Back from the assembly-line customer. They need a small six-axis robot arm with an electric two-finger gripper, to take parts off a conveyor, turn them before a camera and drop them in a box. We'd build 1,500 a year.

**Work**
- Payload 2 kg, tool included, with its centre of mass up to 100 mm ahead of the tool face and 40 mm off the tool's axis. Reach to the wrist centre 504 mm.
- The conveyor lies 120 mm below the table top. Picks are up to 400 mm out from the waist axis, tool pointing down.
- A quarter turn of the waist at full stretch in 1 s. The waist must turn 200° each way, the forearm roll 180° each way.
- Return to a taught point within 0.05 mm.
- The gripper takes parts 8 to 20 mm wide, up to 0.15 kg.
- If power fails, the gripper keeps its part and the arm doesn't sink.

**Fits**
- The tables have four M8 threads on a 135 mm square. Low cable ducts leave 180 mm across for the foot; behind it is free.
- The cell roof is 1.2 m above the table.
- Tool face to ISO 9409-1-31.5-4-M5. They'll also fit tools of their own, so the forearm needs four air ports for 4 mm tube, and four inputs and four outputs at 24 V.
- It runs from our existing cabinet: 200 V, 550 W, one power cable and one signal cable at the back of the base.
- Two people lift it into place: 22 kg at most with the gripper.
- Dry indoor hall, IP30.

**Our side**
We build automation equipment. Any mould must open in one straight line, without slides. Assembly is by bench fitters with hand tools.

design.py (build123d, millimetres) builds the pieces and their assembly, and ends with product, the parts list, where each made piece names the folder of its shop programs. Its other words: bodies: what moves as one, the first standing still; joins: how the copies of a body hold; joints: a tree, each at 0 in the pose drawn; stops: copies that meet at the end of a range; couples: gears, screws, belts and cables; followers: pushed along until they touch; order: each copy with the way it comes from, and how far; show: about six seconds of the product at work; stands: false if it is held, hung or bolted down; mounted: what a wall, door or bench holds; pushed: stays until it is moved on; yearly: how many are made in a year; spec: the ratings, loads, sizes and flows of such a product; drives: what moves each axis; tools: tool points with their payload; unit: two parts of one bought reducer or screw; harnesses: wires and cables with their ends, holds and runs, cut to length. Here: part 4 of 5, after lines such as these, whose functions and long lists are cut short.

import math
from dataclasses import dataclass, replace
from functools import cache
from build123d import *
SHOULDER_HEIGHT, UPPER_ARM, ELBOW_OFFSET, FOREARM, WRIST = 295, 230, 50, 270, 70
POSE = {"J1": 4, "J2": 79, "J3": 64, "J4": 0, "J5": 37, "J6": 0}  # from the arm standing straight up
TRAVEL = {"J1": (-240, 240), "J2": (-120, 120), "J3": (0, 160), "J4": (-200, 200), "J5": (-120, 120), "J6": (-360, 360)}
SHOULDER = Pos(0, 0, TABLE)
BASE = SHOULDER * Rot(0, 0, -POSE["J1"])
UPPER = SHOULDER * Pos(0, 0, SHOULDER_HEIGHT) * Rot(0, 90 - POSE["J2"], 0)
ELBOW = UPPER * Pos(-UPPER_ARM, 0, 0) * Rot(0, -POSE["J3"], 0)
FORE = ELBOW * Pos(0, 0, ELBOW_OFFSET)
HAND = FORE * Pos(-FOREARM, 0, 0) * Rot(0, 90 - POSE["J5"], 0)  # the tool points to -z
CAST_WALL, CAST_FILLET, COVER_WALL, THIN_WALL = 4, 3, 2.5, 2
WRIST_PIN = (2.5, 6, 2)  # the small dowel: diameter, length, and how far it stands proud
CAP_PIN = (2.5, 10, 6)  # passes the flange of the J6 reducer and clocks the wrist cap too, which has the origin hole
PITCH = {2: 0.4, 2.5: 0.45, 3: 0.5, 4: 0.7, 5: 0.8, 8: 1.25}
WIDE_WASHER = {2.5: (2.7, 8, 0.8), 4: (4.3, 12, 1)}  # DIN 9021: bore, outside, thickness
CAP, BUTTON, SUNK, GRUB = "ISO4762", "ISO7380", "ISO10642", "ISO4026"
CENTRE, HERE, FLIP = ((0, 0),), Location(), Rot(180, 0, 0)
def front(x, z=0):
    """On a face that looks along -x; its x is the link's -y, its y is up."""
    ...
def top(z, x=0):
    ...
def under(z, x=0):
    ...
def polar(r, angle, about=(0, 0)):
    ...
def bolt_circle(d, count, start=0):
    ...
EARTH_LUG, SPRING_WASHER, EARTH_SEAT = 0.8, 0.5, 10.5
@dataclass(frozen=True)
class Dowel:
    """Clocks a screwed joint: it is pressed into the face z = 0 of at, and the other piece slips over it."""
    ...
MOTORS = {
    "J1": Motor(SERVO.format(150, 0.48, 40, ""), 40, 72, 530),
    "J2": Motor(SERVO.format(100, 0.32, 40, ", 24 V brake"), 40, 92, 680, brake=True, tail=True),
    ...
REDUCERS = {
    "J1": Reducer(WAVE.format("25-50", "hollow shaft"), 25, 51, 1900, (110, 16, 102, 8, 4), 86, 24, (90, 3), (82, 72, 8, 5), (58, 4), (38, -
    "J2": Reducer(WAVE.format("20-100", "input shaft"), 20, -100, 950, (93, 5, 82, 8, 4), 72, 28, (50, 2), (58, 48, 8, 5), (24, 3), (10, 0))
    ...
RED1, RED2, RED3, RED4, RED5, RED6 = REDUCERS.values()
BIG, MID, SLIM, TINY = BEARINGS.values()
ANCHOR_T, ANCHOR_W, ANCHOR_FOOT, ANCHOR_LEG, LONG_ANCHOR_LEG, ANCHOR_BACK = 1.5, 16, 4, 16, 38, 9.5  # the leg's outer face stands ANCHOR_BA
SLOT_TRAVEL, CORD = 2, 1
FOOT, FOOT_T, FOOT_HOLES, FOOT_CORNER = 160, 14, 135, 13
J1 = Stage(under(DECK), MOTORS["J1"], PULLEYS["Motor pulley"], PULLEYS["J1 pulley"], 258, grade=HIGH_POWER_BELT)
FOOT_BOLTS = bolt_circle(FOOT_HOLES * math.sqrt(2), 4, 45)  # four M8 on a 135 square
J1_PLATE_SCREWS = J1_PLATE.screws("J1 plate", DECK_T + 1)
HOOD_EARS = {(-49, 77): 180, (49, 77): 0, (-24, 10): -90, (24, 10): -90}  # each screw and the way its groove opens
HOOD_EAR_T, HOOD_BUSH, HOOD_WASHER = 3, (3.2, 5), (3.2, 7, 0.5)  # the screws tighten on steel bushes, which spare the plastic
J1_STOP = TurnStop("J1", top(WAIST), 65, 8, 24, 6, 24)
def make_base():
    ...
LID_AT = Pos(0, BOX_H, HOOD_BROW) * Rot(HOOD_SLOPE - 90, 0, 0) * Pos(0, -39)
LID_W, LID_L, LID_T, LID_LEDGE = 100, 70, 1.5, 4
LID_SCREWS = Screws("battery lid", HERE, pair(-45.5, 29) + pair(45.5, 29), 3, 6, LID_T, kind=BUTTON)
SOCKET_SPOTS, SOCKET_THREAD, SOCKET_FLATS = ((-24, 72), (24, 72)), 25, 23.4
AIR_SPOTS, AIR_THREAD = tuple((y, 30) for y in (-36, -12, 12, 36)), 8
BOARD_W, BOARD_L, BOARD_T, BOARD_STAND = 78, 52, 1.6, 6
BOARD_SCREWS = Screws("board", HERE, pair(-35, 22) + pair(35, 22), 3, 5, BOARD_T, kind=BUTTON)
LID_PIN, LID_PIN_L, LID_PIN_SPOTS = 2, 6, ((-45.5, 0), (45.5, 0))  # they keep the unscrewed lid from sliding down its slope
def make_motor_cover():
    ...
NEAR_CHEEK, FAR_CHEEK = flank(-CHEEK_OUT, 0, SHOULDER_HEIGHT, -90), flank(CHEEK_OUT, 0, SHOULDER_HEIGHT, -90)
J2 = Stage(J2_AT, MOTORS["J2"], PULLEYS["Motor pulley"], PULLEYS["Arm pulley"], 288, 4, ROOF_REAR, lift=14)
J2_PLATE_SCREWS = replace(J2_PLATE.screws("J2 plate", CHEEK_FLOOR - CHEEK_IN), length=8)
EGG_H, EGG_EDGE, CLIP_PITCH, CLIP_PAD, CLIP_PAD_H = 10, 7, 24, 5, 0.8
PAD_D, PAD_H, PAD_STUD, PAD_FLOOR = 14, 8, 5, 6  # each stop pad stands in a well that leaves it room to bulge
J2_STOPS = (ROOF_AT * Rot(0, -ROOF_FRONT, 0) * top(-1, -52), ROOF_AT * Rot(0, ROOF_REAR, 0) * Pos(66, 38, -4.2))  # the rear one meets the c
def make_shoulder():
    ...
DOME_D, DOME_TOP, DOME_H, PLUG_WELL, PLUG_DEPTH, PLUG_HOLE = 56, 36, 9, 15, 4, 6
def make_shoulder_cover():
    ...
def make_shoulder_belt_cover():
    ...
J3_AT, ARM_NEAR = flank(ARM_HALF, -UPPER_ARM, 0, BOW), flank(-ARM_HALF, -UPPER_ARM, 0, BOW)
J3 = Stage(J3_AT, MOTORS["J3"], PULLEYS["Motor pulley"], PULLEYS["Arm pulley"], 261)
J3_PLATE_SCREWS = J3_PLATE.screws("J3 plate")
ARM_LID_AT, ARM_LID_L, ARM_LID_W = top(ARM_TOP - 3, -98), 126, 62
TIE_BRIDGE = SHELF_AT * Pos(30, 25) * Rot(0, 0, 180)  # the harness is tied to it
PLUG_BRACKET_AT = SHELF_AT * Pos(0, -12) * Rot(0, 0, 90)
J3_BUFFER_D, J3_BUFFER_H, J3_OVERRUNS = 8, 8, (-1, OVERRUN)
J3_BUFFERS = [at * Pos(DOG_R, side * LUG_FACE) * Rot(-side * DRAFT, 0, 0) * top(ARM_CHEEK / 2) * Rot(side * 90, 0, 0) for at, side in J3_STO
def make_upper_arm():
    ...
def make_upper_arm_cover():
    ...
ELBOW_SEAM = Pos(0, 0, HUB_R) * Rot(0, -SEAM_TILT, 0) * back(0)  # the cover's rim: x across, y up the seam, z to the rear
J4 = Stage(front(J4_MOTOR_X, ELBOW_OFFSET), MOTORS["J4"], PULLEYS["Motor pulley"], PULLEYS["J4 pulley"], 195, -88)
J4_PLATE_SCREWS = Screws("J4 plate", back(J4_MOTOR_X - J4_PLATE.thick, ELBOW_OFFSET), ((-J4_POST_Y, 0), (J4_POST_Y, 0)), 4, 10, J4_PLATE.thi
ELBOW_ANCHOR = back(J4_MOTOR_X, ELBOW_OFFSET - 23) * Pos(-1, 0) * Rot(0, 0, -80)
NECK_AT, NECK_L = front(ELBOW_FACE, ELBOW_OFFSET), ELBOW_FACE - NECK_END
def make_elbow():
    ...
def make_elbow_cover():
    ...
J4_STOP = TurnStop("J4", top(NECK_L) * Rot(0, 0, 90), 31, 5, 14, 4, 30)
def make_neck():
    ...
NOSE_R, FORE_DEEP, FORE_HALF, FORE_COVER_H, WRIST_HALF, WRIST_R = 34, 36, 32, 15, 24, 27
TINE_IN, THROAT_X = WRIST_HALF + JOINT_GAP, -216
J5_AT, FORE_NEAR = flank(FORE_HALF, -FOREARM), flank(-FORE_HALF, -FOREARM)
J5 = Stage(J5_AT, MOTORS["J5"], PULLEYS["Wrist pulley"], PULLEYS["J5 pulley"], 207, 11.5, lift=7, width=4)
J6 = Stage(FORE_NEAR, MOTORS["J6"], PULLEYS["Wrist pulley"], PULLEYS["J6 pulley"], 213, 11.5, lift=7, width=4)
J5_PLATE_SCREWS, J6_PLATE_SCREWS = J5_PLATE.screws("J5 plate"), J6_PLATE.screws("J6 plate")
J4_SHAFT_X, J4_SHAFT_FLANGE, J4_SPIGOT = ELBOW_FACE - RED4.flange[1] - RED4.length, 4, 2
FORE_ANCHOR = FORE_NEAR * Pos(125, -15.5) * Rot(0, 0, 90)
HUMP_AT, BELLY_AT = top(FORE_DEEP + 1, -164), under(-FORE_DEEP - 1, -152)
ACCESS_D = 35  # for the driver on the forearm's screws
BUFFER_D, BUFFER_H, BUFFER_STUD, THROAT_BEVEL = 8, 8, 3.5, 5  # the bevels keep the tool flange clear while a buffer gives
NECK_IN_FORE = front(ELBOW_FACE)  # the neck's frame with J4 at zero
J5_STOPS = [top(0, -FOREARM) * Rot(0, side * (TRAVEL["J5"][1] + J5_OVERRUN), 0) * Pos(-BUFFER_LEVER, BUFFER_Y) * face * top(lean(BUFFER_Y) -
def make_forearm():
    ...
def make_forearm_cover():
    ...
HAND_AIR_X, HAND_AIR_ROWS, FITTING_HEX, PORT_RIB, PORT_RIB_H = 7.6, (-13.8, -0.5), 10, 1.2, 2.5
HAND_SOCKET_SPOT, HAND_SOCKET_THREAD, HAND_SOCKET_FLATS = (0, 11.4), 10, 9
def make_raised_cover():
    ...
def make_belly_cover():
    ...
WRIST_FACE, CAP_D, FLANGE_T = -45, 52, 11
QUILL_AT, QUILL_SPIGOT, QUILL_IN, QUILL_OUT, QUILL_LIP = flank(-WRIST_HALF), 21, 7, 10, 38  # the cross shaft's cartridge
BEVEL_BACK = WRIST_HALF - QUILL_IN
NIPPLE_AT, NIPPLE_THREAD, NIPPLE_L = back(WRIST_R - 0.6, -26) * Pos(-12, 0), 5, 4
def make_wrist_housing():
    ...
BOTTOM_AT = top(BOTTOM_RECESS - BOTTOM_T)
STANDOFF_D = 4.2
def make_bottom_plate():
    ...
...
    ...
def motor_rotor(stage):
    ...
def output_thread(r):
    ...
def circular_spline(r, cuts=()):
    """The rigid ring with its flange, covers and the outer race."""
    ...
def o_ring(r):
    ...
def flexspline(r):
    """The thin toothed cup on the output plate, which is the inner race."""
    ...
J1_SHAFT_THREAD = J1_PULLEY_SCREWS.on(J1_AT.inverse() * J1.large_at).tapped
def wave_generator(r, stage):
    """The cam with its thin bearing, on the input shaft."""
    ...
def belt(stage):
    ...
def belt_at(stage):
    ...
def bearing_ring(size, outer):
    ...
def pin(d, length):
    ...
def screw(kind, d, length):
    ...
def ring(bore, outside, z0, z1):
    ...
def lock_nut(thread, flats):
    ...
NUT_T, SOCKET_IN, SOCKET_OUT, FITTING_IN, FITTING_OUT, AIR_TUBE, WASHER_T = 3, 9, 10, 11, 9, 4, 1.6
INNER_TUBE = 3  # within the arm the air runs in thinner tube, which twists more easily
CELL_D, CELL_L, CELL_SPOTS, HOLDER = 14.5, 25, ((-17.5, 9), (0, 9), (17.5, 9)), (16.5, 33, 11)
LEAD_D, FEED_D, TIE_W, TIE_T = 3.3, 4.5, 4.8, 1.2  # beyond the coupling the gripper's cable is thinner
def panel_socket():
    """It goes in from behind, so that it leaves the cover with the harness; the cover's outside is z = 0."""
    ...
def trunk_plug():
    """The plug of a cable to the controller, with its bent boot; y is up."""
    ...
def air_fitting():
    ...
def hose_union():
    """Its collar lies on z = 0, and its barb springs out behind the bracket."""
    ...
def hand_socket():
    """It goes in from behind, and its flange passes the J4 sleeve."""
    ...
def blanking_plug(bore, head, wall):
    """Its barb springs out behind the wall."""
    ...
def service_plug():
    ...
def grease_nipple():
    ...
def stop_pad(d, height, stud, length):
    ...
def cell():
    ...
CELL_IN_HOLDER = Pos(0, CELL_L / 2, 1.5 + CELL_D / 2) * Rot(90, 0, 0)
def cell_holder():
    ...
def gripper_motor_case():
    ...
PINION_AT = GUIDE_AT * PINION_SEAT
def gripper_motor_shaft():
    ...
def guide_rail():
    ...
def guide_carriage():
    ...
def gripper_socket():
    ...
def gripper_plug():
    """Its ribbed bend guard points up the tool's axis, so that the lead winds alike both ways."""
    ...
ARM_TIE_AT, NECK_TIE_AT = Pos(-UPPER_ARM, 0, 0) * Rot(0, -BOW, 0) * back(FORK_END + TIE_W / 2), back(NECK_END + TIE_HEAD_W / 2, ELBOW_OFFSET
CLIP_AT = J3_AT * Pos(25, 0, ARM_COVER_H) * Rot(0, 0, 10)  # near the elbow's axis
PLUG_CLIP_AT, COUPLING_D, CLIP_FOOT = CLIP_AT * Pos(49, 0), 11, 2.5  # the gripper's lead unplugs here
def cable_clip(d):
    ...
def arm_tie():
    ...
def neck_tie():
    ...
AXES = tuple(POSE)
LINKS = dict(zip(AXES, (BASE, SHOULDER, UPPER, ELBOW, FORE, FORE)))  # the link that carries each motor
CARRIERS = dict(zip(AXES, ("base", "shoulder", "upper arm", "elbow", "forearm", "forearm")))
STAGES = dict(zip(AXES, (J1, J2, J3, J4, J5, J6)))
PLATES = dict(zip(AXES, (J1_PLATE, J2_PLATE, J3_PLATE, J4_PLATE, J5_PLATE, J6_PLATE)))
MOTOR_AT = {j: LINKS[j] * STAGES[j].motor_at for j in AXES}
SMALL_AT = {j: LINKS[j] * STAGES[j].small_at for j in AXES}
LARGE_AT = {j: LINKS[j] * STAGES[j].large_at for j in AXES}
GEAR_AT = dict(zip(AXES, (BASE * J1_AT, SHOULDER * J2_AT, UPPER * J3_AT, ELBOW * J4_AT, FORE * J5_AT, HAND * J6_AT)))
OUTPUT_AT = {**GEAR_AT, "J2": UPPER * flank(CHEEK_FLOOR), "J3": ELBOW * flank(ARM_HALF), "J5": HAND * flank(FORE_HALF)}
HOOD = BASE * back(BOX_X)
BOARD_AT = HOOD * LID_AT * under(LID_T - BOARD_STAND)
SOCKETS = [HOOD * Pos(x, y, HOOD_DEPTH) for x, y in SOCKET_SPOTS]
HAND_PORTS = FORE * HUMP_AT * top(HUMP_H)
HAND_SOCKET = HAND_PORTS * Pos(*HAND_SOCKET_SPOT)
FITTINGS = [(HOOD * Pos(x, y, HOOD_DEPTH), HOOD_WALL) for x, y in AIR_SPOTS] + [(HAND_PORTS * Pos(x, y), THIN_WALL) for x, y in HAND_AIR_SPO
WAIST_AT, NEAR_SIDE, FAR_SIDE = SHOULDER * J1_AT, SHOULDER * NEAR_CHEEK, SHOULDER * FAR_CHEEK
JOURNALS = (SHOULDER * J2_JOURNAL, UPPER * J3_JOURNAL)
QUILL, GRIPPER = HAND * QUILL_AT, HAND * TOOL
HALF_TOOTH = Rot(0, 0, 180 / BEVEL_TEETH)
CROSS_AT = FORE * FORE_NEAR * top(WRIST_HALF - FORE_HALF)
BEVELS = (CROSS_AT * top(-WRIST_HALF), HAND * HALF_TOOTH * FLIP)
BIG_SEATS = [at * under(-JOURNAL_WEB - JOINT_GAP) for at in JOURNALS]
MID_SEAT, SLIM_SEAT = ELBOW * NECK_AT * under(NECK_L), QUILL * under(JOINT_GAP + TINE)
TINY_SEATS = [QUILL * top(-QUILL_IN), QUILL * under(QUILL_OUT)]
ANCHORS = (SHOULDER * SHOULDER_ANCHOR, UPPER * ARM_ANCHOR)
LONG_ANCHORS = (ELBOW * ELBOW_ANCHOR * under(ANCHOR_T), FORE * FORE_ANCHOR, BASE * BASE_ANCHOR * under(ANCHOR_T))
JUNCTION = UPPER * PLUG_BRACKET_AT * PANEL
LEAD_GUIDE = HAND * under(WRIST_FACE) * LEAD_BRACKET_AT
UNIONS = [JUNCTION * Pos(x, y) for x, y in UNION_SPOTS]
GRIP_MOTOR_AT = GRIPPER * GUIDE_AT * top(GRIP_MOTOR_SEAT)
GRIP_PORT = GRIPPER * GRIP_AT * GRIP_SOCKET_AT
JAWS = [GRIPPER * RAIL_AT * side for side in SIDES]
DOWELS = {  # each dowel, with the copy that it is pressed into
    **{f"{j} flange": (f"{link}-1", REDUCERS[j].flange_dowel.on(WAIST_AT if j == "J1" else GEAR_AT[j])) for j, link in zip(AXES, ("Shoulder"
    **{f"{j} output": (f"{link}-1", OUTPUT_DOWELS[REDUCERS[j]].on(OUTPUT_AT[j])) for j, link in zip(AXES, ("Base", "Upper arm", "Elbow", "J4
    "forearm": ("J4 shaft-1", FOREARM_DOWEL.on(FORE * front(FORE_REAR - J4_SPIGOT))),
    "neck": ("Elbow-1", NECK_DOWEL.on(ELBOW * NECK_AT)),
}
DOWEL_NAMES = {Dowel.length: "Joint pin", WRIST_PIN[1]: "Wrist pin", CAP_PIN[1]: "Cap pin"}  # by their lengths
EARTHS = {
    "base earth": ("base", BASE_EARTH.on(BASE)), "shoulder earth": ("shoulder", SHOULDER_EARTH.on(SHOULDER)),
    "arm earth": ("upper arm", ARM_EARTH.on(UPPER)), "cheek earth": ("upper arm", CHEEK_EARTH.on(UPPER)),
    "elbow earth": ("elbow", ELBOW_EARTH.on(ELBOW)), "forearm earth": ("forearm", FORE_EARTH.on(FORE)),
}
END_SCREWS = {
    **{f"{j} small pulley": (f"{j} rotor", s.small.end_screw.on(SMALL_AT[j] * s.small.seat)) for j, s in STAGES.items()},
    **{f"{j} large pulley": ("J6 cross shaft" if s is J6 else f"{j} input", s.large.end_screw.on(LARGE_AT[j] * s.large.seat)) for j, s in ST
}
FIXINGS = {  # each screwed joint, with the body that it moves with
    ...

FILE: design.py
    "stem": ("hand", STEM_SCREWS.on(GRIPPER * STEM_AT)),
    "gripper body": ("hand", GRIP_SCREWS.on(GRIPPER * GRIP_AT)),
    "guide": ("hand", GUIDE_SCREWS.on(GRIPPER * GUIDE_AT)),
    "gripper motor": ("hand", GRIP_MOTOR_SCREWS.on(GRIPPER * GUIDE_AT)),
    "pinion": ("pinion", PINION_SCREW.on(GRIPPER * PINION_AT)),
    "keeper": ("hand", KEEPER_SCREWS.on(GRIPPER * KEEPER_AT)),
    "rail": ("hand", RAIL_SCREWS.on(GRIPPER * RAIL_AT)),
    **{f"gripper cover {k}": ("hand", s.on(GRIPPER * GRIP_AT)) for k, s in enumerate(SKIN_SCREWS, 1)},
    **{f"{s.what} {k}": (f"jaw {k}", s.on(at)) for k, at in enumerate(JAWS, 1) for s in (FINGER_SCREWS, CARRIAGE_SCREWS)},
    **{f"{j} plate": (CARRIERS[j], s.on(LINKS[j])) for j, s in zip(AXES, (J1_PLATE_SCREWS, J2_PLATE_SCREWS, J3_PLATE_SCREWS, J4_PLATE_SCREWS, J5_PLATE_SCREWS, J6_PLATE_SCREWS))},
    **{f"{j} motor": (CARRIERS[j], PLATES[j].motor_screws.on(MOTOR_AT[j])) for j in AXES},
    **END_SCREWS,
    "J1 large pulley": ("J1 input", J1_PULLEY_SCREWS.on(LARGE_AT["J1"])),
    **{f"J4 hub {k}": ("J4 input", s.on(LARGE_AT["J4"])) for k, s in enumerate(J4_PULLEY_SCREWS, 1)},
}
SCREW_NAMES = {CAP: "Cap screw", BUTTON: "Button screw", SUNK: "Countersunk screw", GRUB: "Set screw"}


def screw_name(s):
    return f"{SCREW_NAMES[s.kind]} M{s.d:g}x{s.length:g}"


def screws(kind, d, length):
    """Every screw of one size, in the order of FIXINGS."""
    return [place * screw(kind, d, length) for _, s in FIXINGS.values() if (s.kind, s.d, s.length) == (kind, d, length) for place in s.places]


def screw_copies(key):
    """The names of one joint's screws."""
    keys, s = list(FIXINGS), FIXINGS[key][1]
    before = sum(len(FIXINGS[k][1].spots) for k in keys[: keys.index(key)] if screw_name(FIXINGS[k][1]) == screw_name(s))
    return [f"{screw_name(s)}-{before + n + 1}" for n in range(len(s.spots))]


def dowels(length):
    return [p.at * top(p.proud - length) * pin(p.d, length) for _, p in DOWELS.values() if p.length == length]


def dowel_copy(key):
    length = DOWELS[key][1].length
    return f"{DOWEL_NAMES[length]}-{[k for k, (_, p) in DOWELS.items() if p.length == length].index(key) + 1}"


def washer(bore, outside, thick):
    """It lies under the head of a screw."""
    return ring(bore, outside, -thick, 0)


def end_washers(d):
    return [s.places[0] * washer(*WIDE_WASHER[d]) for _, s in END_SCREWS.values() if s.d == d]


def end_washer_copy(key):
    d = END_SCREWS[key][1].d
    return f"End washer M{d:g}-{[k for k, (_, s) in END_SCREWS.items() if s.d == d].index(key) + 1}"


if __name__ == "__main__":
    arm_cover, fore_cover, journal, bracket = make_upper_arm_cover(), make_forearm_cover(), make_journal(), make_cable_bracket()
    motor_pulley, arm_pulley, wrist_pulley, wrist_plate = make_motor_pulley(), make_arm_pulley(), make_wrist_pulley(), make_wrist_motor_plate()
    long_bracket, bevel_gear, rack, finger = make_long_cable_bracket(), make_bevel_gear(), make_rack(), make_finger()
    j1_cushion, j4_cushion, finger_pad = make_j1_cushion(), make_j4_cushion(), make_finger_pad()
    assembly = Compound(children=[
        BASE * make_base(),  # Base-1
        BASE * BOTTOM_AT * make_bottom_plate(),  # Bottom plate-1
        HOOD * make_motor_cover(),  # Motor cover-1
        HOOD * LID_AT * make_battery_lid(),  # Battery lid-1
        BOARD_AT * make_battery_board(),  # Battery board-1
        SHOULDER * make_shoulder(),  # Shoulder-1
        NEAR_SIDE * make_shoulder_cover(),  # Shoulder cover-1
        FAR_SIDE * make_shoulder_belt_cover(),  # Shoulder belt cover-1
        UPPER * make_upper_arm(),  # Upper arm-1
        *[UPPER * at * arm_cover for at in (ARM_NEAR, J3_AT)],  # Upper arm cover
        UPPER * ARM_LID_AT * make_upper_arm_lid(),  # Upper arm lid-1
        ELBOW * make_elbow(),  # Elbow-1
        ELBOW * ELBOW_SEAM * make_elbow_cover(),  # Elbow cover-1
        ELBOW * NECK_AT * make_neck(),  # Neck-1
        FORE * make_forearm(),  # Forearm-1
        *[FORE * at * fore_cover for at in (FORE_NEAR, J5_AT)],  # Forearm cover
        FORE * HUMP_AT * make_raised_cover(),  # Raised cover-1
        FORE * BELLY_AT * make_belly_cover(),  # Belly cover-1
        HAND * make_wrist_housing(),  # Wrist housing-1
        HAND * under(WRIST_FACE) * make_wrist_cap(),  # Wrist cap-1
        GRIPPER * make_tool_flange(),  # Tool flange-1
        *[at * journal for at in JOURNALS],  # Journal
        WAIST_AT * J1_SLEEVE_AT * under(J1_SLEEVE_SCREWS.grip) * make_j1_sleeve(),  # J1 sleeve-1
        GEAR_AT["J4"] * J4_SLEEVE_AT * under(J4_SLEEVE_FLANGE) * make_j4_sleeve(),  # J4 sleeve-1
        FORE * front(J4_SHAFT_X) * make_j4_shaft(),  # J4 shaft-1
        QUILL * make_cartridge(),  # Cartridge-1
        CROSS_AT * make_cross_shaft(),  # Cross shaft-1
        *[at * bevel_gear for at in BEVELS],  # Bevel gear
        MOTOR_AT["J1"] * make_j1_motor_plate(),  # J1 motor plate-1
        MOTOR_AT["J2"] * make_j2_motor_plate(),  # J2 motor plate-1
        MOTOR_AT["J3"] * make_j3_motor_plate(),  # J3 motor plate-1
        MOTOR_AT["J4"] * make_j4_motor_plate(),  # J4 motor plate-1
        *[MOTOR_AT[j] * wrist_plate for j in AXES[4:]],  # Wrist motor plate
        *[SMALL_AT[j] * motor_pulley for j in AXES[:4]],  # Motor pulley
        LARGE_AT["J1"] * make_j1_pulley(),  # J1 pulley-1
        *[LARGE_AT[j] * arm_pulley for j in AXES[1:3]],  # Arm pulley
        LARGE_AT["J4"] * make_j4_pulley(),  # J4 pulley-1
        LARGE_AT["J5"] * make_j5_pulley(),  # J5 pulley-1
        LARGE_AT["J6"] * make_j6_pulley(),  # J6 pulley-1
        *[SMALL_AT[j] * wrist_pulley for j in AXES[4:]],  # Wrist pulley
        BASE * J1_STOP.floor * make_stop_key(),  # Stop key-1
        ELBOW * NECK_AT * J4_STOP.floor * make_j4_stop_key(),  # J4 stop key-1
        *[BASE * at * j1_cushion for at in J1_STOP.cushions],  # J1 cushion
        *[ELBOW * NECK_AT * at * j4_cushion for at in J4_STOP.cushions],  # J4 cushion
        *[at * bracket for at in ANCHORS],  # Cable bracket
        *[at * long_bracket for at in LONG_ANCHORS],  # Long cable bracket
        UPPER * PLUG_BRACKET_AT * make_plug_bracket(),  # Plug bracket-1
        LEAD_GUIDE * make_lead_bracket(),  # Lead bracket-1
        GRIPPER * make_gripper_adapter(),  # Gripper adapter-1
        GRIPPER * STEM_AT * make_gripper_stem(),  # Gripper stem-1
        GRIPPER * GRIP_AT * make_gripper_body(),  # Gripper body-1
        GRIPPER * GRIP_AT * make_gripper_cover(),  # Gripper cover-1
        GRIPPER * GUIDE_AT * make_gripper_guide(),  # Gripper guide-1
        GRIPPER * KEEPER_AT * make_keeper_plate(),  # Keeper plate-1
        GRIPPER * PINION_AT * make_pinion(),  # Pinion-1
        *[at * rack for at in JAWS],  # Rack
        *[at * finger for at in JAWS],  # Finger
        *[at * FINGER_PAD_AT * finger_pad for at in JAWS],  # Finger pad
        MOTOR_AT["J1"] * motor_case(J1.motor),  # J1 motor-1
        MOTOR_AT["J1"] * motor_rotor(J1),  # J1 rotor-1
        WAIST_AT * circular_spline(RED1, [SLEEVE_THREAD]),  # J1 circular spline-1
        OUTPUT_AT["J1"] * flexspline(RED1),  # J1 flexspline-1
        GEAR_AT["J1"] * wave_generator(RED1, J1),  # J1 wave generator-1
        GEAR_AT["J1"] * top(RED1.seal[1]) * o_ring(RED1),  # J1 seal-1
        LINKS["J1"] * belt_at(J1) * belt(J1),  # J1 belt-1
        MOTOR_AT["J2"] * motor_case(J2.motor),  # J2 motor-1
        MOTOR_AT["J2"] * motor_rotor(J2),  # J2 rotor-1
        GEAR_AT["J2"] * circular_spline(RED2),  # J2 circular spline-1
        OUTPUT_AT["J2"] * flexspline(RED2),  # J2 flexspline-1
        GEAR_AT["J2"] * wave_generator(RED2, J2),  # J2 wave generator-1
        GEAR_AT["J2"] * top(RED2.seal[1]) * o_ring(RED2),  # J2 seal-1
        LINKS["J2"] * belt_at(J2) * belt(J2),  # J2 belt-1
        MOTOR_AT["J3"] * motor_case(J3.motor),  # J3 motor-1
        MOTOR_AT["J3"] * motor_rotor(J3),  # J3 rotor-1
        GEAR_AT["J3"] * circular_spline(RED3),  # J3 circular spline-1
        OUTPUT_AT["J3"] * flexspline(RED3),  # J3 flexspline-1
        GEAR_AT["J3"] * wave_generator(RED3, J3),  # J3 wave generator-1
        GEAR_AT["J3"] * top(RED3.seal[1]) * o_ring(RED3),  # J3 seal-1
        LINKS["J3"] * belt_at(J3) * belt(J3),  # J3 belt-1
        MOTOR_AT["J4"] * motor_case(J4.motor),  # J4 motor-1
        MOTOR_AT["J4"] * motor_rotor(J4),  # J4 rotor-1
        GEAR_AT["J4"] * circular_spline(RED4),  # J4 circular spline-1
        OUTPUT_AT["J4"] * flexspline(RED4),  # J4 flexspline-1
        GEAR_AT["J4"] * SIDES[1] * wave_generator(RED4, J4),  # J4 wave generator-1
        GEAR_AT["J4"] * top(RED4.seal[1]) * o_ring(RED4),  # J4 seal-1
        LINKS["J4"] * belt_at(J4) * belt(J4),  # J4 belt-1
        MOTOR_AT["J5"] * motor_case(J5.motor),  # J5 motor-1
        MOTOR_AT["J5"] * motor_rotor(J5),  # J5 rotor-1
        GEAR_AT["J5"] * circular_spline(RED5),  # J5 circular spline-1
        OUTPUT_AT["J5"] * flexspline(RED5),  # J5 flexspline-1
        GEAR_AT["J5"] * wave_generator(RED5, J5),  # J5 wave generator-1
        GEAR_AT["J5"] * top(RED5.seal[1]) * o_ring(RED5),  # J5 seal-1
        LINKS["J5"] * belt_at(J5) * belt(J5),  # J5 belt-1
        MOTOR_AT["J6"] * motor_case(J6.motor),  # J6 motor-1
        MOTOR_AT["J6"] * motor_rotor(J6),  # J6 rotor-1
        GEAR_AT["J6"] * circular_spline(RED6),  # J6 circular spline-1
        OUTPUT_AT["J6"] * flexspline(RED6),  # J6 flexspline-1
        GEAR_AT["J6"] * HALF_TOOTH * wave_generator(RED6, J6),  # J6 wave generator-1
        GEAR_AT["J6"] * top(RED6.seal[1]) * o_ring(RED6),  # J6 seal-1
        LINKS["J6"] * belt_at(J6) * belt(J6),  # J6 belt-1
        *[at * bearing_ring(BIG, True) for at in BIG_SEATS],  # Bearing 6712 outer ring
        *[at * bearing_ring(BIG, False) for at in BIG_SEATS],  # Bearing 6712 inner ring
        MID_SEAT * bearing_ring(MID, True),  # Bearing 6807 outer ring-1
        MID_SEAT * bearing_ring(MID, False),  # Bearing 6807 inner ring-1
        SLIM_SEAT * bearing_ring(SLIM, True),  # Bearing 6707 outer ring-1
        SLIM_SEAT * bearing_ring(SLIM, False),  # Bearing 6707 inner ring-1
        *[at * bearing_ring(TINY, True) for at in TINY_SEATS],  # Bearing 695 outer ring
        *[at * bearing_ring(TINY, False) for at in TINY_SEATS],  # Bearing 695 inner ring
        GRIP_MOTOR_AT * gripper_motor_case(),  # Gripper motor-1
        GRIP_MOTOR_AT * Rot(0, 0, -90) * gripper_motor_shaft(),  # Gripper motor shaft-1
        GRIPPER * RAIL_AT * guide_rail(),  # Jaw rail-1
        *[at * guide_carriage() for at in JAWS],  # Jaw carriage
        GRIP_PORT * gripper_socket(),  # Gripper socket-1
        GRIP_PORT * gripper_plug(),  # Gripper plug-1
        GRIPPER * Pos(*DOWEL_SPOT[0], -DOWEL_DEPTH) * pin(DOWEL, DOWEL_L),  # Dowel-1
        GRIPPER * top(FLANGE_BACK - FLANGE_PIN, FLANGE_PIN_R) * pin(FLANGE_PIN, 2 * FLANGE_PIN),  # Flange pin-1
        *dowels(Dowel.length),  # Joint pin
        *dowels(WRIST_PIN[1]),  # Wrist pin
        *dowels(CAP_PIN[1]),  # Cap pin
        *[HOOD * LID_AT * Pos(x, y, -LID_LEDGE) * pin(LID_PIN, LID_PIN_L) for x, y in LID_PIN_SPOTS],  # Lid pin
        SHOULDER * J1_STOP.pin_at * pin(J1_STOP.pin, J1_STOP.pin_l),  # Stop pin-1
        FORE * NECK_IN_FORE * J4_STOP.pin_at * pin(J4_STOP.pin, J4_STOP.pin_l),  # J4 stop pin-1
        HAND * NIPPLE_AT * grease_nipple(),  # Grease nipple-1
        *[at * ring(*SPACER, BEVEL_END, BEVEL_BACK) for at in BEVELS],  # Bevel shim
        QUILL * ring(*SPACER, QUILL_OUT, QUILL_OUT + SPACER_L),  # Pulley spacer-1
        SOCKETS[0] * panel_socket(),  # Base socket-1
        SOCKETS[1] * panel_socket(),  # Signal socket-1
        *[at * top(NUT_T) * lock_nut(SOCKET_THREAD, 29) for at in SOCKETS],  # Base socket nut
        *[at * trunk_plug() for at in SOCKETS],  # Controller plug
        HAND_SOCKET * hand_socket(),  # Hand socket-1

        HAND_SOCKET * top(NUT_T) * lock_nut(HAND_SOCKET_THREAD, 13),  # Hand socket nut-1
        *[at * air_fitting() for at, _ in FITTINGS],  # Air fitting
        *[at * top(-wall) * lock_nut(AIR_THREAD, FITTING_HEX) for at, wall in FITTINGS],  # Air fitting nut
        *[at * hose_union() for at in UNIONS],  # Hose union
        *[HOOD * LID_AT * Pos(x, y) * ring(3, 4, -4, 0) for x, y in LID_SCREWS.spots],  # Insert
        *[BOARD_AT * Pos(x, y, -BOARD_STAND) * ring(3, STANDOFF_D, 0, BOARD_STAND) for x, y in BOARD_SCREWS.spots],  # Standoff
        *[BOARD_AT * Pos(x, y, BOARD_T) * cell_holder() for x, y in CELL_SPOTS],  # Cell holder
        *[BOARD_AT * Pos(x, y, BOARD_T) * CELL_IN_HOLDER * cell() for x, y in CELL_SPOTS],  # Backup cell
        *[SHOULDER * at * stop_pad(PAD_D, PAD_H, 4, PAD_STUD) for at in J2_STOPS],  # Stop pad
        *[FORE * at * stop_pad(BUFFER_D, BUFFER_H, 3, BUFFER_STUD) for at in J5_STOPS],  # Buffer
        *[UPPER * at * stop_pad(J3_BUFFER_D, J3_BUFFER_H, 3, PAD_STUD) for at in J3_BUFFERS],  # J3 buffer
        NEAR_SIDE * top(EGG_H + DOME_H - PLUG_DEPTH) * service_plug(),  # Service plug-1
        FORE * front(THROAT_X) * blanking_plug(ACCESS_D, ACCESS_D + 4, CAST_WALL),  # Access plug-1
        UPPER * CLIP_AT * cable_clip(LEAD_D),  # Cable clip-1
        UPPER * PLUG_CLIP_AT * cable_clip(COUPLING_D),  # Plug clip-1
        UPPER * ARM_TIE_AT * arm_tie(),  # Arm cable tie-1
        ELBOW * NECK_TIE_AT * neck_tie(),  # Neck cable tie-1
        *[BASE * Pos(x, y, FOOT_T) * ring(8.4, 16, 0, WASHER_T) for x, y in FOOT_BOLTS],  # Washer
        *[HOOD * Pos(x, y) * ring(*HOOD_BUSH, 0, HOOD_EAR_T) for x, y in HOOD_EARS],  # Cover bush
        *[HOOD * Pos(x, y, HOOD_EAR_T) * ring(*HOOD_WASHER[:2], 0, HOOD_WASHER[2]) for x, y in HOOD_EARS],  # Cover washer
        *end_washers(2.5),  # End washer M2.5
        *end_washers(4),  # End washer M4
        *[s.places[0] * top(-SPRING_WASHER) * ring(4.3, 9, 0, SPRING_WASHER) for _, s in EARTHS.values()],  # Spring washer
        *screws(BUTTON, 2.5, 5),  # Button screw M2.5x5
        *screws(BUTTON, 2.5, 6),  # Button screw M2.5x6
        *screws(BUTTON, 2.5, 12),  # Button screw M2.5x12
        *screws(BUTTON, 3, 5),  # Button screw M3x5
        *screws(BUTTON, 3, 6),  # Button screw M3x6
        *screws(BUTTON, 3, 8),  # Button screw M3x8
        *screws(BUTTON, 4, 8),  # Button screw M4x8
        *screws(CAP, 2, 5),  # Cap screw M2x5
        *screws(CAP, 2.5, 8),  # Cap screw M2.5x8
        *screws(CAP, 2.5, 12),  # Cap screw M2.5x12
        *screws(CAP, 2.5, 14),  # Cap screw M2.5x14
        *screws(CAP, 2.5, 16),  # Cap screw M2.5x16
        *screws(CAP, 3, 6),  # Cap screw M3x6
        *screws(CAP, 3, 8),  # Cap screw M3x8
        *screws(CAP, 3, 10),  # Cap screw M3x10
        *screws(CAP, 3, 12),  # Cap screw M3x12
        *screws(CAP, 3, 14),  # Cap screw M3x14
        *screws(CAP, 3, 20),  # Cap screw M3x20
        *screws(CAP, 4, 6),  # Cap screw M4x6
        *screws(CAP, 4, 8),  # Cap screw M4x8
        *screws(CAP, 4, 10),  # Cap screw M4x10
        *screws(CAP, 4, 12),  # Cap screw M4x12
        *screws(CAP, 4, 16),  # Cap screw M4x16
        *screws(CAP, 4, 25),  # Cap screw M4x25
        *screws(CAP, 5, 12),  # Cap screw M5x12
        *screws(CAP, 5, 20),  # Cap screw M5x20
        *screws(CAP, 8, 30),  # Cap screw M8x30
        *screws(GRUB, 2, 2.5),  # Set screw M2x2.5
        *screws(GRUB, 3, 4),  # Set screw M3x4
        *screws(GRUB, 4, 4),  # Set screw M4x4
        *screws(SUNK, 3, 8),  # Countersunk screw M3x8
    ])


# ---------------------------------------------------------------- the product
def point(at, *p):
    return [round(v, 3) for v in (at * Pos(*p) if p else at).position]


def way(at, x=0, y=0, z=1):
    return [round(v, 6) for v in (at * Pos(x, y, z)).position - at.position]


def copies(name, count, first=1):
    return [f"{name}-{n}" for n in range(first, first + count)]


def made(material, finish, *names):
    return {name: {"folder": name.lower().replace(" ", "_"), "material": material, "finish": finish} for name in names}


def bought(what, material, finish, grams, *threads, **more):
    return {"bought": what, "material": material, "finish": finish, "grams": round(grams, 1), **({"threads": threads} if threads else {}), **more}


def thread(male, d, pitch, z0, z1, at=HERE):
    return {"male": male, "d": d, "pitch": pitch, "from": point(at, 0, 0, z0), "to": point(at, 0, 0, z1)}


def tapped(*cuts):
    return [thread(False, c.d, PITCH[c.d], 0, -c.depth, c.at * Pos(x, y)) for c in cuts for x, y in c.spots]


def drive_pieces(j):
    m, r, s = MOTORS[j], REDUCERS[j], STAGES[j]
    input_threads = [J1_SHAFT_THREAD] if r is RED1 else [] if r.shaft[1] else [end_thread(s, s.large)]
    return {
        f"{j} motor": bought(m.name, "aluminium", "black paint", 0.8 * m.grams, *tapped(motor_thread(m))),
        f"{j} rotor": bought(m.name, "steel", "steel", 0.2 * m.grams, *tapped(end_thread(s, s.small))),
        f"{j} circular spline": bought(r.name, "steel", "blackened steel", 0.55 * r.grams, *(tapped(SLEEVE_THREAD) if r is RED1 else ())),
        f"{j} flexspline": bought(r.name, "steel", "steel", 0.27 * r.grams, *tapped(output_thread(r))),
        f"{j} wave generator": bought(r.name, "steel", "steel", 0.18 * r.grams, *tapped(*input_threads)),
        f"{j} seal": {"bought": f"ORING {r.seal[0] - 2 * CORD}x{CORD}", "material": "rubber NBR"},
        f"{j} belt": bought(f"toothed belt HTD {s.belt}-3M, cut {s.width} wide, {s.grade}", "rubber", "black rubber", s.belt * s.width / 400),
    }


def hinge(name, on, at, moves=None):
    travel = {"range": [end - POSE[name] for end in TRAVEL[name]]} if name in TRAVEL else {}
    return {"name": name, "type": "hinge", "on": on, "moves": moves or name, "at": point(at), "axis": way(at), **travel}


def put(names, at=None, travel=40, sign=1):
    """A step of the order: the copies come along the z of the frame at."""
    return {"put": [names] if isinstance(names, str) else names, **({"from": way(at, z=sign), "travel": travel} if at is not None else {})}


def fasten(key, travel=40):
    return put(screw_copies(key), FIXINGS[key][1].at, travel)


def group(name, *steps):
    return {"group": name, "steps": list(steps)}


def bearing(number, n):
    return [f"Bearing {number} outer ring-{n}", f"Bearing {number} inner ring-{n}"]


SMALL = dict(zip(AXES, copies("Motor pulley", 4) + copies("Wrist pulley", 2)))
LARGE = dict(zip(AXES, ("J1 pulley-1", "Arm pulley-1", "Arm pulley-2", "J4 pulley-1", "J5 pulley-1", "J6 pulley-1")))
PLATE = dict(zip(AXES, [f"{j} motor plate-1" for j in AXES[:4]] + copies("Wrist motor plate", 2)))
EARTH_WASHER = dict(zip(EARTHS, copies("Spring washer", len(EARTHS))))


def pinned(copy, travel=40):
    """A piece takes its dowels on the press while it is bare, with an anvil behind each seat."""
    return [put(copy), *[put(dowel_copy(key), p.at, travel) for key, (holder, p) in DOWELS.items() if holder == copy]]


def earth(*keys):
    return [step for key in keys for step in (put(EARTH_WASHER[key], EARTHS[key][1].at, 80), fasten(key, 80))]


def clamp_pulley(key):
    return [put(end_washer_copy(key), FIXINGS[key][1].at), fasten(key)]


def motor_group(j):
    at = MOTOR_AT[j]
    return group(f"{j} motor set", put([f"{j} motor-1", f"{j} rotor-1"]), put(PLATE[j], at), fasten(f"{j} motor"), put(SMALL[j], at), *clamp_pulley(f"{j} small pulley"))


def input_wheel(j):
    at = GEAR_AT[j]
    if j == "J1":
        return [put(LARGE[j], at, sign=-1), fasten("J1 large pulley")]
    if j == "J4":
        return [put(LARGE[j], at), fasten("J4 hub 1"), fasten("J4 hub 2")]
    if j == "J6":
        return [put("Bevel shim-2", at), put("Bevel gear-2", at), fasten("bevel 2")]
    return [put(LARGE[j], at), *clamp_pulley(f"{j} large pulley")]


def gear_group(j, *more):
    return group(f"{j} gear set", put([f"{j} circular spline-1", f"{j} flexspline-1", f"{j} wave generator-1"]), put(f"{j} seal-1", GEAR_AT[j], 60, 1 if REDUCERS[j].by_nose else -1), *input_wheel(j), *more)


def belt_on(j):
    return {"put": [f"{j} belt-1"], "in_place": "threaded"}  # hooked over the large pulley, then slid onto the small one while the motor is slack


def side_gear(j):
    """The reducer goes in through one cheek; its output is screwed through the bore in the other."""
    return [gear_group(j), put(f"@{j} gear set", GEAR_AT[j], 70), fasten(f"{j} flange"), fasten(f"{j} output", 130)]


def side_motor(j):
    return [motor_group(j), put(f"@{j} motor set", MOTOR_AT[j], 130), belt_on(j), fasten(f"{j} plate")]


BODIES = {
    "base": ["Base-1", "J1 flexspline-1", "Long cable bracket-3", *copies("J1 cushion", 2)],
    "shoulder": ["Shoulder-1", "Shoulder cover-1", "Shoulder belt cover-1", "Service plug-1", "J1 circular spline-1", "J1 sleeve-1", "Stop pin-1", "J2 circular spline-1", "Journal-1", "Bearing 6712 inner ring-1", "Cable bracket-1", *copies("Stop pad", 2)],
    "upper arm": ["Upper arm-1", *copies("Upper arm cover", 2), "Upper arm lid-1", "J2 flexspline-1", "Bearing 6712 outer ring-1", "J3 circular spline-1", "Journal-2", "Bearing 6712 inner ring-2", "Cable bracket-2", "Arm cable tie-1", "Cable clip-1", "Plug clip-1",
                  "Plug bracket-1", *copies("Hose union", 4), *copies("J3 buffer", 4)],
    "elbow": ["Elbow-1", "Elbow cover-1", "Neck-1", "J3 flexspline-1", "Bearing 6712 outer ring-2", "J4 circular spline-1", "Bearing 6807 outer ring-1", "Long cable bracket-1", "Neck cable tie-1", *copies("J4 cushion", 2)],
    "forearm": ["Forearm-1", *copies("Forearm cover", 2), "Raised cover-1", "Belly cover-1", "Access plug-1", "J4 flexspline-1", "J4 shaft-1", "J4 sleeve-1", "Bearing 6807 inner ring-1", "J5 circular spline-1", "Bearing 6707 outer ring-1", "J4 stop pin-1",
                "Long cable bracket-2", *copies("Buffer", 2), "Hand socket-1", "Hand socket nut-1", *copies("Air fitting", 4, 5), *copies("Air fitting nut", 4, 5)],
    "wrist": ["Wrist housing-1", "Wrist cap-1", "Lead bracket-1", "J5 flexspline-1", "J6 circular spline-1", "Cartridge-1", "Bearing 6707 inner ring-1", "Grease nipple-1", *copies("Bearing 695 outer ring", 2)],
    "hand": ["Tool flange-1", "J6 flexspline-1", "Flange pin-1", "Dowel-1", "Gripper adapter-1", "Gripper stem-1", "Gripper body-1", "Gripper cover-1", "Gripper guide-1", "Keeper plate-1", "Jaw rail-1", "Gripper motor-1", "Gripper socket-1", "Gripper plug-1"],
    **{f"{j} rotor": [f"{j} rotor-1", SMALL[j]] for j in AXES},
    **{f"{j} input": [f"{j} wave generator-1", LARGE[j]] for j in AXES[:5]},
    "stop key": ["Stop key-1"],
    "J4 stop key": ["J4 stop key-1"],
    "J6 input": ["J6 wave generator-1", "Bevel gear-2", "Bevel shim-2"],
    "J6 cross shaft": ["Cross shaft-1", "Bevel gear-1", "Bevel shim-1", "Pulley spacer-1", LARGE["J6"], *copies("Bearing 695 inner ring", 2)],
    "pinion": ["Gripper motor shaft-1", "Pinion-1"],
    **{f"jaw {n}": [f"Rack-{n}", f"Finger-{n}", f"Finger pad-{n}", f"Jaw carriage-{n}"] for n in (1, 2)},
}
for axis, carrier in CARRIERS.items():
    BODIES[carrier] += [f"{axis} motor-1", PLATE[axis], f"{axis} belt-1"]
for axis, carrier in (CARRIERS | {"J1": "shoulder", "J6": "wrist"}).items():
    BODIES[carrier].append(f"{axis} seal-1")
for fixing, (carrier, _) in FIXINGS.items():
    BODIES[carrier] += screw_copies(fixing)
for fixing, (carrier, _) in END_SCREWS.items():
    BODIES[carrier].append(end_washer_copy(fixing))
for fixing, (carrier, _) in EARTHS.items():
    BODIES[carrier].append(EARTH_WASHER[fixing])
for joint, (holder, _) in DOWELS.items():
    next(body for body in BODIES.values() if holder in body).append(dowel_copy(joint))

ORDER = [
    *pinned("Base-1", 110), put([*copies("J1 cushion", 2), "Stop key-1"], HERE),
    gear_group("J1", put("J1 sleeve-1", HERE, 90), fasten("J1 sleeve")),
    group("waist", *pinned("Shoulder-1"), put("Stop pin-1", FLIP, 80), put("@J1 gear set", FLIP), fasten("J1 flange", 60), *[put(f"Stop pad-{n}", at) for n, at in enumerate(J2_STOPS, 1)]),
    put("@waist", HERE, 150), fasten("J1 output", 80),
    motor_group("J1"), put("@J1 motor set", HOOD, 70), belt_on("J1"), fasten("J1 plate", 80),
    group("arm", *pinned("Upper arm-1"), put(bearing(6712, 1), JOURNALS[0]), *[put(f"J3 buffer-{n}", at, 60) for n, at in enumerate(J3_BUFFERS, 1)],
          put("Plug bracket-1", UPPER, 70), fasten("plug bracket", 70), {"put": copies("Hose union", 4), "path": [way(JUNCTION, z=12), way(UPPER, z=60)]}),
    put("@arm", HERE, 150), *side_gear("J2"), put("Journal-1", JOURNALS[0]), fasten("J2 journal"), *side_motor("J2"),
    put("Cable bracket-1", ANCHORS[0]), fasten("shoulder bracket"),
    group("elbow block", *pinned("Elbow-1"), put(bearing(6712, 2), JOURNALS[1])),
    put("@elbow block", ELBOW * Rot(0, -34, 0), 150), *side_gear("J3"), put("Journal-2", JOURNALS[1]), fasten("J3 journal"), *side_motor("J3"),
    put("Cable bracket-2", ANCHORS[1]), fasten("arm bracket"),
    group("pinned shaft", *pinned("J4 shaft-1")),
    gear_group("J4", put("J4 sleeve-1", ELBOW * NECK_AT, 80), put("@pinned shaft", ELBOW * NECK_AT), fasten("J4 output")),
    put("@J4 gear set", ELBOW * NECK_AT, 50), fasten("J4 flange", 80),
    motor_group("J4"), {"put": ["@J4 motor set"], "turn": {"at": point(ELBOW, 30, 0, -28), "axis": way(ELBOW, 0, 1, 0), "angle": 6}, "path": [way(ELBOW, 9, 0, 14), way(ELBOW, 1, 0, 30), way(ELBOW, 26, 0, 86)]}, belt_on("J4"), fasten("J4 plate", 80),
    put("Long cable bracket-1", ELBOW * ELBOW_ANCHOR, 80), fasten("elbow bracket", 80),
    put("Neck-1", ELBOW * NECK_AT, 80), fasten("neck", 80), put(bearing(6807, 1), ELBOW * NECK_AT),
    put([*copies("J4 cushion", 2), "J4 stop key-1"], ELBOW * NECK_AT), group("fork", *pinned("Forearm-1"), put("J4 stop pin-1", ELBOW * NECK_AT, sign=-1), put(bearing(6707, 1), QUILL)),
    put("@fork", ELBOW * NECK_AT), fasten("forearm", 200), put("Access plug-1", ELBOW * NECK_AT, 110), *[put(f"Buffer-{n}", FORE * at, 60) for n, at in enumerate(J5_STOPS, 1)],
    group("wrist block", *pinned("Wrist housing-1"), put("Grease nipple-1", HAND * NIPPLE_AT), fasten("grease vent")),
    put("@wrist block", GRIPPER, 90), *side_gear("J5"),
    group("cross drive", put("Cartridge-1"), put(bearing(695, 1), QUILL, sign=-1), put("Cross shaft-1", QUILL), put(bearing(695, 2), QUILL),
          put("Bevel shim-1", QUILL, sign=-1), put("Bevel gear-1", QUILL, sign=-1), fasten("bevel 1"), put("Pulley spacer-1", QUILL), put(LARGE["J6"], QUILL), *clamp_pulley("J6 large pulley")),
    put("@cross drive", QUILL, 50), fasten("cartridge"),
    gear_group("J6"), put("@J6 gear set", GRIPPER, 60), put("Wrist cap-1", GRIPPER), fasten("J6 flange"),
    group("pinned flange", put("Tool flange-1"), put("Flange pin-1", GRIPPER, sign=-1)), put("@pinned flange", GRIPPER), fasten("J6 output"),
    *side_motor("J5"), *side_motor("J6"), put("Long cable bracket-2", FORE * FORE_ANCHOR, 60), fasten("forearm bracket"),
    put("Long cable bracket-3", FLIP, 80), fasten("base bracket", 80), *earth(*EARTHS),
    put("Bottom plate-1", FLIP), fasten("bottom plate"), fasten("origin screw"),  # the harness has been laid and tied through the open foot
    group("connector box", put("Motor cover-1"), put(copies("Insert", 4) + copies("Lid pin", 2), HOOD * LID_AT), put(["Base socket-1", "Signal socket-1"], HOOD, 80, -1), put(copies("Base socket nut", 2), HOOD),
          put(copies("Air fitting", 4), HOOD), put(copies("Air fitting nut", 4), HOOD, 80, -1)),
    put("@connector box", HOOD), put(copies("Cover bush", 4), HOOD, 80), put(copies("Cover washer", 4), HOOD, 80), fasten("motor cover", 80),
    group("battery", put("Battery lid-1"), put(copies("Standoff", 4), HOOD * LID_AT), put("Battery board-1", BOARD_AT), put(copies("Cell holder", 3), BOARD_AT), fasten("board"), put(copies("Backup cell", 3), BOARD_AT)),
    put("@battery", HOOD * LID_AT), fasten("battery lid"),
    group("hand ports", put("Raised cover-1"), put(copies("Air fitting", 4, 5), HAND_PORTS), put(["Hand socket-1", *copies("Air fitting nut", 4, 5)], HAND_PORTS, sign=-1), put("Hand socket nut-1", HAND_PORTS)),
    put("@hand ports", HAND_PORTS), fasten("raised cover"), fasten("raised cover ears"), put("Belly cover-1", FORE * BELLY_AT), fasten("belly cover"),
    put("Forearm cover-1", FORE * FORE_NEAR), fasten("forearm cover 1"), put("Forearm cover-2", FORE * J5_AT), fasten("forearm cover 2"),
    put("Elbow cover-1", ELBOW * ELBOW_SEAM, 80), fasten("elbow cover"),
    put("Upper arm cover-1", UPPER * ARM_NEAR), fasten("arm cover 1"), put("Upper arm cover-2", UPPER * J3_AT), fasten("arm cover 2"),
    put("Upper arm lid-1", UPPER * ARM_LID_AT), fasten("arm lid"),
    put("Shoulder cover-1", NEAR_CHEEK), fasten("shoulder cover top"), fasten("shoulder cover"), put("Service plug-1", NEAR_CHEEK),
    put("Shoulder belt cover-1", FAR_CHEEK), fasten("J2 belt cover"),
    put("Dowel-1", GRIPPER), put("Gripper adapter-1", GRIPPER), fasten("adapter"),
    group("gripper", put("Gripper guide-1"), put(["Gripper motor-1", "Gripper motor shaft-1"], GRIPPER, sign=-1), fasten("gripper motor"), group("pinion set", put("Pinion-1"), fasten("pinion")), put("@pinion set", GRIPPER),
          put("Gripper body-1", GRIPPER, 60, -1), fasten("guide"), put("Gripper socket-1", GRIP_PORT), put(copies("Rack", 2), GRIPPER), put("Keeper plate-1", GRIPPER), fasten("keeper"),
          put(["Jaw rail-1", *copies("Jaw carriage", 2)], GRIPPER), put(screw_copies("rail")[1:3], GRIPPER),
          put(screw_copies("rail")[::3], GRIPPER) | {"aside": {f"Jaw carriage-{n}": way(at, 10, 0, 0) for n, at in enumerate(JAWS, 1)}},
          *[step for n, at in enumerate(JAWS, 1) for step in (group(f"padded finger {n}", put(f"Finger-{n}"), put(f"Finger pad-{n}", at * FINGER_PAD_AT)), put(f"@padded finger {n}", GRIPPER, 70), fasten(f"carriage {n}", 70), fasten(f"finger {n}", 70))],
          put("Gripper stem-1", GRIPPER, sign=-1), fasten("gripper body", 50),
          put("Gripper cover-1", GRIP_PORT, sign=-1), fasten("gripper cover 1"), fasten("gripper cover 2")),
    put("@gripper", GRIPPER), fasten("stem", 200), put("Lead bracket-1", LEAD_GUIDE), fasten("lead bracket", 60), put("Gripper plug-1", GRIP_PORT),
    *[{"put": [copy], "path": [[0, 0, 40], way(BASE, 0, 2 * y, 0)]} for names in (copies("Washer", 4), screw_copies("foot")) for copy, (_, y) in zip(names, FOOT_BOLTS)],
    put(copies("Controller plug", 2), HOOD),
    {"put": ["Arm cable tie-1"], "in_place": "tied"}, put("Cable clip-1", UPPER * CLIP_AT), put("Plug clip-1", UPPER * CLIP_AT), {"put": ["Neck cable tie-1"], "in_place": "tied"},
]

# Supplies, all from the controller's cabinet, whose two-channel stop circuit cuts the amplifiers and lets the brakes fall:
#   200 V three-phase PWM, one amplifier an axis, 1.4 A (4.2 A peak) at most: power socket, harnesses, each motor's power plug (U, V, W, PE)
#   24 V, 0.3 A each, brake outputs of J2, J3 and J5: signal socket, harnesses, pins 5 and 6 of those motors' power plugs, beyond the earth pin
#   5 V, 0.6 A, and six RS-485 inputs for the encoders: signal socket, battery board, each motor's encoder plug; the data run in screened twisted pairs all the way,
#     whose drain wires have pins of their own and are earthed on the board
#   3.6 V, 0.3 mA, keeps the turn counts: three cells on the battery board, each behind a diode and 330 ohms, to the same plugs; the controller reads it on BAT_SENSE
#   24 V, 0.5 A behind the controller's 1 A fuse, four inputs and four outputs for a hand: signal socket, harnesses, hand socket; four air tubes at 0.5 MPa run with them
#   24 V, 0.5 A, and RS-485 for the gripper's servo: its own cable on the outside of the arm, parted by an M8 coupling on the upper arm
#   Earth: 0.85 mm2 from the power socket to an earth screw on each of base, shoulder, upper arm, elbow and forearm, through no plug: 0.04 ohm to the last.
#     Each ring terminal is crimped for two such wires. The motors, and the battery lid through the board, have earth wires of their own.
def port(on, by, at, **more):
    return {"on": on, "by": by, "at": point(at), "out": way(at), "row": way(at, 1, 0, 0), **more}


def contacts(on, at, *rings):
    face = at * under(-SOCKET_IN)
    spots = [spot for d, count in rings for spot in bolt_circle(d, count)]
    return port(on, "solder", face, pins={str(n): point(face, x, y, 0) for n, (x, y) in enumerate(spots, 1)})


def tied(to, at, bundle, z):
    return {"tie": to, "at": point(at, ANCHOR_BACK + bundle / 2 + 0.3, 0, z)}


def earth_rings(*keys):
    return {key: {"on": screw_copies(key)[0], "by": "ring M4", "at": point(at := EARTHS[key][1].at), "out": way(at, 1, 0, 0), "row": way(at)} for key in keys}


def motor_plugs(axes):
    return {
        **{f"{j}p": port(f"{j} motor-1", f"JST PA {6 if MOTORS[j].brake else 4}", MOTOR_AT[j] * MOTORS[j].sockets[0]) for j in axes},
        **{f"{j}e": port(f"{j} motor-1", "JST GH 6", MOTOR_AT[j] * MOTORS[j].sockets[1], keyed="by lead length and an axis label") for j in axes},
    }


def junction_ends(side, other):
    """One harness's halves of the plug pairs, and its ends of the hose unions."""
    return {
        **{name: port("Plug bracket-1", by, JUNCTION * Pos(x, PLUG_ROW) * Rot(0, 0, 90) * side, mates=f"{other}.{name}") for name, (by, x, _) in PLUG_PAIRS.items()},
        **{f"union{n}": port(f"Hose union-{n}", "fitting", at * side * top(UNION_L / 2)) for n, at in enumerate(UNIONS, 1)},
    }


# Pins 1 to 21 of the signal socket go to the same pins of the board: +5V, GND, then DP, DN and screen of each axis, then BAT_SENSE.
# An encoder's six pins are +5V, GND, VBAT, DP, DN and screen. All that crosses a joint is fine-stranded and lies loose, so that each wire twists alone.
AMPS = dict(zip(AXES, (1.4, 0.9, 0.8, 0.8, 0.5, 0.4)))
NEAR_AXES, FAR_AXES = AXES[:3], AXES[3:]  # before and beyond the plug pairs


def encoder_stations(j):
    """The plugs that an encoder's six wires pass, each with the number of pins before theirs."""
    k = AXES.index(j)
    return [("encoders", 6 * (k - 1)) if k else ("encoder1", 0), *([("feedback", 6 * FAR_AXES.index(j))] if j in FAR_AXES else []), (f"{j}e", 0)]


def conductors():
    """Net, size, amps, and the pins that each passes from the base outward."""
    power, signal, phases, controls = (iter([f"{end}.{pin}" for pin in range(first, last + 1)]) for end, first, last in (("power", 2, 26), ("signal", 22, 37), ("phases", 1, 12), ("controls", 1, 12)))
    for net, pin, colour, amps in (("+5V", 1, "red", 0.6), ("GND", 2, "black", 0.6), ("BAT_SENSE", 21, "brown", 0)):
        yield net, f"AWG26 PTFE flex {colour}", amps, [f"signal.{pin}", f"board.{pin}"]
    for j, motor in MOTORS.items():
        through = lambda plug: [next(plug)] if j in FAR_AXES else []
        for pin, (net, colour, amps) in enumerate(((f"{j}_U", "red", AMPS[j]), (f"{j}_V", "white", AMPS[j]), (f"{j}_W", "black", AMPS[j]), ("PE", "green-yellow", 0)), 1):
            yield net, f"AWG26 PTFE flex 600 V {colour}", amps, [next(power), *through(phases), f"{j}p.{pin}"]
        for pole, pin, colour in (("+", 5, "orange"), ("-", 6, "blue")) if motor.brake else ():
            yield f"{j}_BRAKE{pole}", f"AWG26 PTFE flex 600 V {colour}", 0.3, [next(signal), *through(controls), f"{j}p.{pin}"]
        for pin, (net, colour, amps) in enumerate((("+5V", "red", 0.1), ("GND", "black", 0.1), ("VBAT", "brown", 0)), 1):
            yield net, f"AWG28 PTFE flex {colour}", amps, [f"{plug}.{before + pin}" for plug, before in encoder_stations(j)]
    hand = [("+24V", "AWG28 PTFE flex red", 0.5), ("0V", "AWG28 PTFE flex black", 0.5), *[(f"HAND_{kind}{n}", f"AWG30 PTFE flex {colour}", 0.1) for kind, colour in (("IN", "grey"), ("OUT", "violet")) for n in range(1, 5)]]
    for pin, (net, size, amps) in enumerate(hand, 1):
        yield net, size, amps, [next(signal), next(controls), f"hand.{pin}"]
    yield "PE", "AWG22 PTFE flex green-yellow", 0, [next(power), "board.22"]


def wires(stretch, *earthed):
    """Those before (0) or beyond (1) the plug pairs, and the earth wire from end to end."""
    bonds = [["PE", f"{a}.1", f"{b}.1", "AWG18 PTFE flex green-yellow"] for a, b in zip(earthed, earthed[1:])]
    return bonds + [[net, *pins[stretch : stretch + 2], size, amps] for net, size, amps, pins in conductors() if pins[stretch + 1 :]]


def data_pair(j, start, end):
    cores = ((f"{j}_DP", "blue", 0.02), (f"{j}_DN", "white", 0.02), ("SCREEN", "grey", 0))
    return {"kind": "3x0.08 screened torsion robot cable, twisted pair and drain", "d": 1.7, "from": start[0], "to": end[0],
            "cores": [[net, str(start[1] + n), str(end[1] + n), colour, amps] for n, (net, colour, amps) in enumerate(cores)]}


def encoder_pair(j, stretch):
    return data_pair(j, *[(plug, before + 4) for plug, before in encoder_stations(j)[stretch : stretch + 2]])


def hoses(first):
    return [{"kind": "PU hose 3x2", "d": INNER_TUBE, "from": f"air{first + n}", "to": f"union{1 + n}"} for n in range(4)]


# The bundle rises from the J1 sleeve in a coil round the axis, which winds and unwinds as J1 turns, so that the wires mostly bend
J1_COIL = [point(SHOULDER, *polar(r, angle), z) for r, angle, z in ((8, 200, 124), (24, 250, 131), (31, 310, 135), (31, 10, 139), (31, 70, 144), (31, 130, 149), (31, 190, 156), (34, 245, 168))]
ARM_HARNESS = {
    "name": "Arm", "after": screw_copies("forearm earth")[0],
    "ends": {
        "power": contacts("Base socket-1", SOCKETS[0], (20, 15), (12, 8), (4.5, 3)),
        "signal": contacts("Signal socket-1", SOCKETS[1], (16, 18), (10.7, 12), (5.3, 6), (0, 1)),
        **{name: {"board": "Battery board-1", "ref": ref} for name, ref in (("board", "J1"), ("encoders", "J2"), ("encoder1", "J3"))},
        **{f"air{n}": port(f"Air fitting-{n}", "fitting", at * under(-FITTING_IN)) for n, (at, _) in enumerate(FITTINGS[:4], 1)},
        **earth_rings("base earth", "shoulder earth", "arm earth"), **motor_plugs(NEAR_AXES), **junction_ends(HERE, "Forearm"),
    },
    "holds": {
        "box": {"at": point(BASE, 118, 0, 58), "along": [0, 0, 1]},
        "door": {"at": point(BASE, 84, 0, 24), "along": way(HOOD)},
        "base": {**tied("Long cable bracket-3", LONG_ANCHORS[2], 12, -FORE_HALF), "along": way(HOOD)},
        "shoulder": {**tied("Cable bracket-1", ANCHORS[0], 12, 11), "along": [0, 0, 1]},
        "arm": {"tie": "Upper arm-1", "at": point(UPPER * TIE_BRIDGE, 0, 0, 6.8), "along": way(UPPER, -1, 0, 0)},
    },
    "runs": [
        *[[end, length, "box"] for end, length in (("power", 38), ("signal", 38), ("base earth", 85), ("J1p", 45), ("J1e", 55))],
        # Loops, so that the battery lid can be lifted and turned over with its plugs in.
        ["board", 150, point(BASE, 88, 36, 85), point(BASE, 92, 38, 50), point(BASE, 112, 26, 47), point(BASE, 112, 14, 72), "box"],
        ["encoders", 150, point(BASE, 88, -30, 85), point(BASE, 92, -36, 50), point(BASE, 112, -26, 47), point(BASE, 112, -14, 72), "box"],
        ["encoder1", 150, point(BASE, 82, 30, 100), point(BASE, 88, 28, 62), point(BASE, 104, 20, 56), point(BASE, 112, 10, 76), "box"],
        ["box", 50, "door", 37, "base"],
        *[[f"air{n}", length, "door"] for n, length in enumerate((70, 57, 57, 70), 1)],
        ["base", 450, point(BASE, 18, 0, 18), point(BASE, 0, 0, 45), point(BASE, 0, 0, 108), *J1_COIL, point(SHOULDER, 8, -52, 198), "shoulder"],
        ["shoulder", 96, point(SHOULDER, -10, -70, 258), point(SHOULDER, -22, -68, 242), point(SHOULDER, -8, -60, 208), "J2p"],
        ["shoulder", 112, point(SHOULDER, -14, -70, 266), point(SHOULDER, -31, -68, 246), point(SHOULDER, -16, -61, 212), "J2e"],
        ["shoulder", 50, point(SHOULDER, 4, -68, 257), point(SHOULDER, 15, -62, 254), "shoulder earth"],
        ["shoulder", 185, point(SHOULDER, 0, -66, 278), point(UPPER, 0, -45, 0), point(UPPER, -12, -10, 6), "arm"],
        *[["arm", length, end] for end, length in (("J3p", 88), ("J3e", 93), ("arm earth", 38), ("phases", 48), ("controls", 58), ("feedback", 68))],
        *[["arm", length, f"union{n}"] for n, length in enumerate((29, 37, 46, 56), 1)],
    ],
    "wires": wires(0, "power", "base earth", "shoulder earth", "arm earth"),
    "cables": [*[data_pair(j, ("signal", 3 + 3 * k), ("board", 3 + 3 * k)) for k, j in enumerate(AXES)], *[encoder_pair(j, 0) for j in AXES], *hoses(1)],
}
# Behind the J4 sleeve the bundle makes one turn round the axis, under the elbow's cover
J4_COIL = [point(ELBOW, *p) for p in ((-8, 12, 32), (-12, 24, 50), (0, 24, 70), (20, 5, 62), (32, -18, 44), (15, -28, 42), (-5, -12, 47), (-25, 0, ELBOW_OFFSET))]
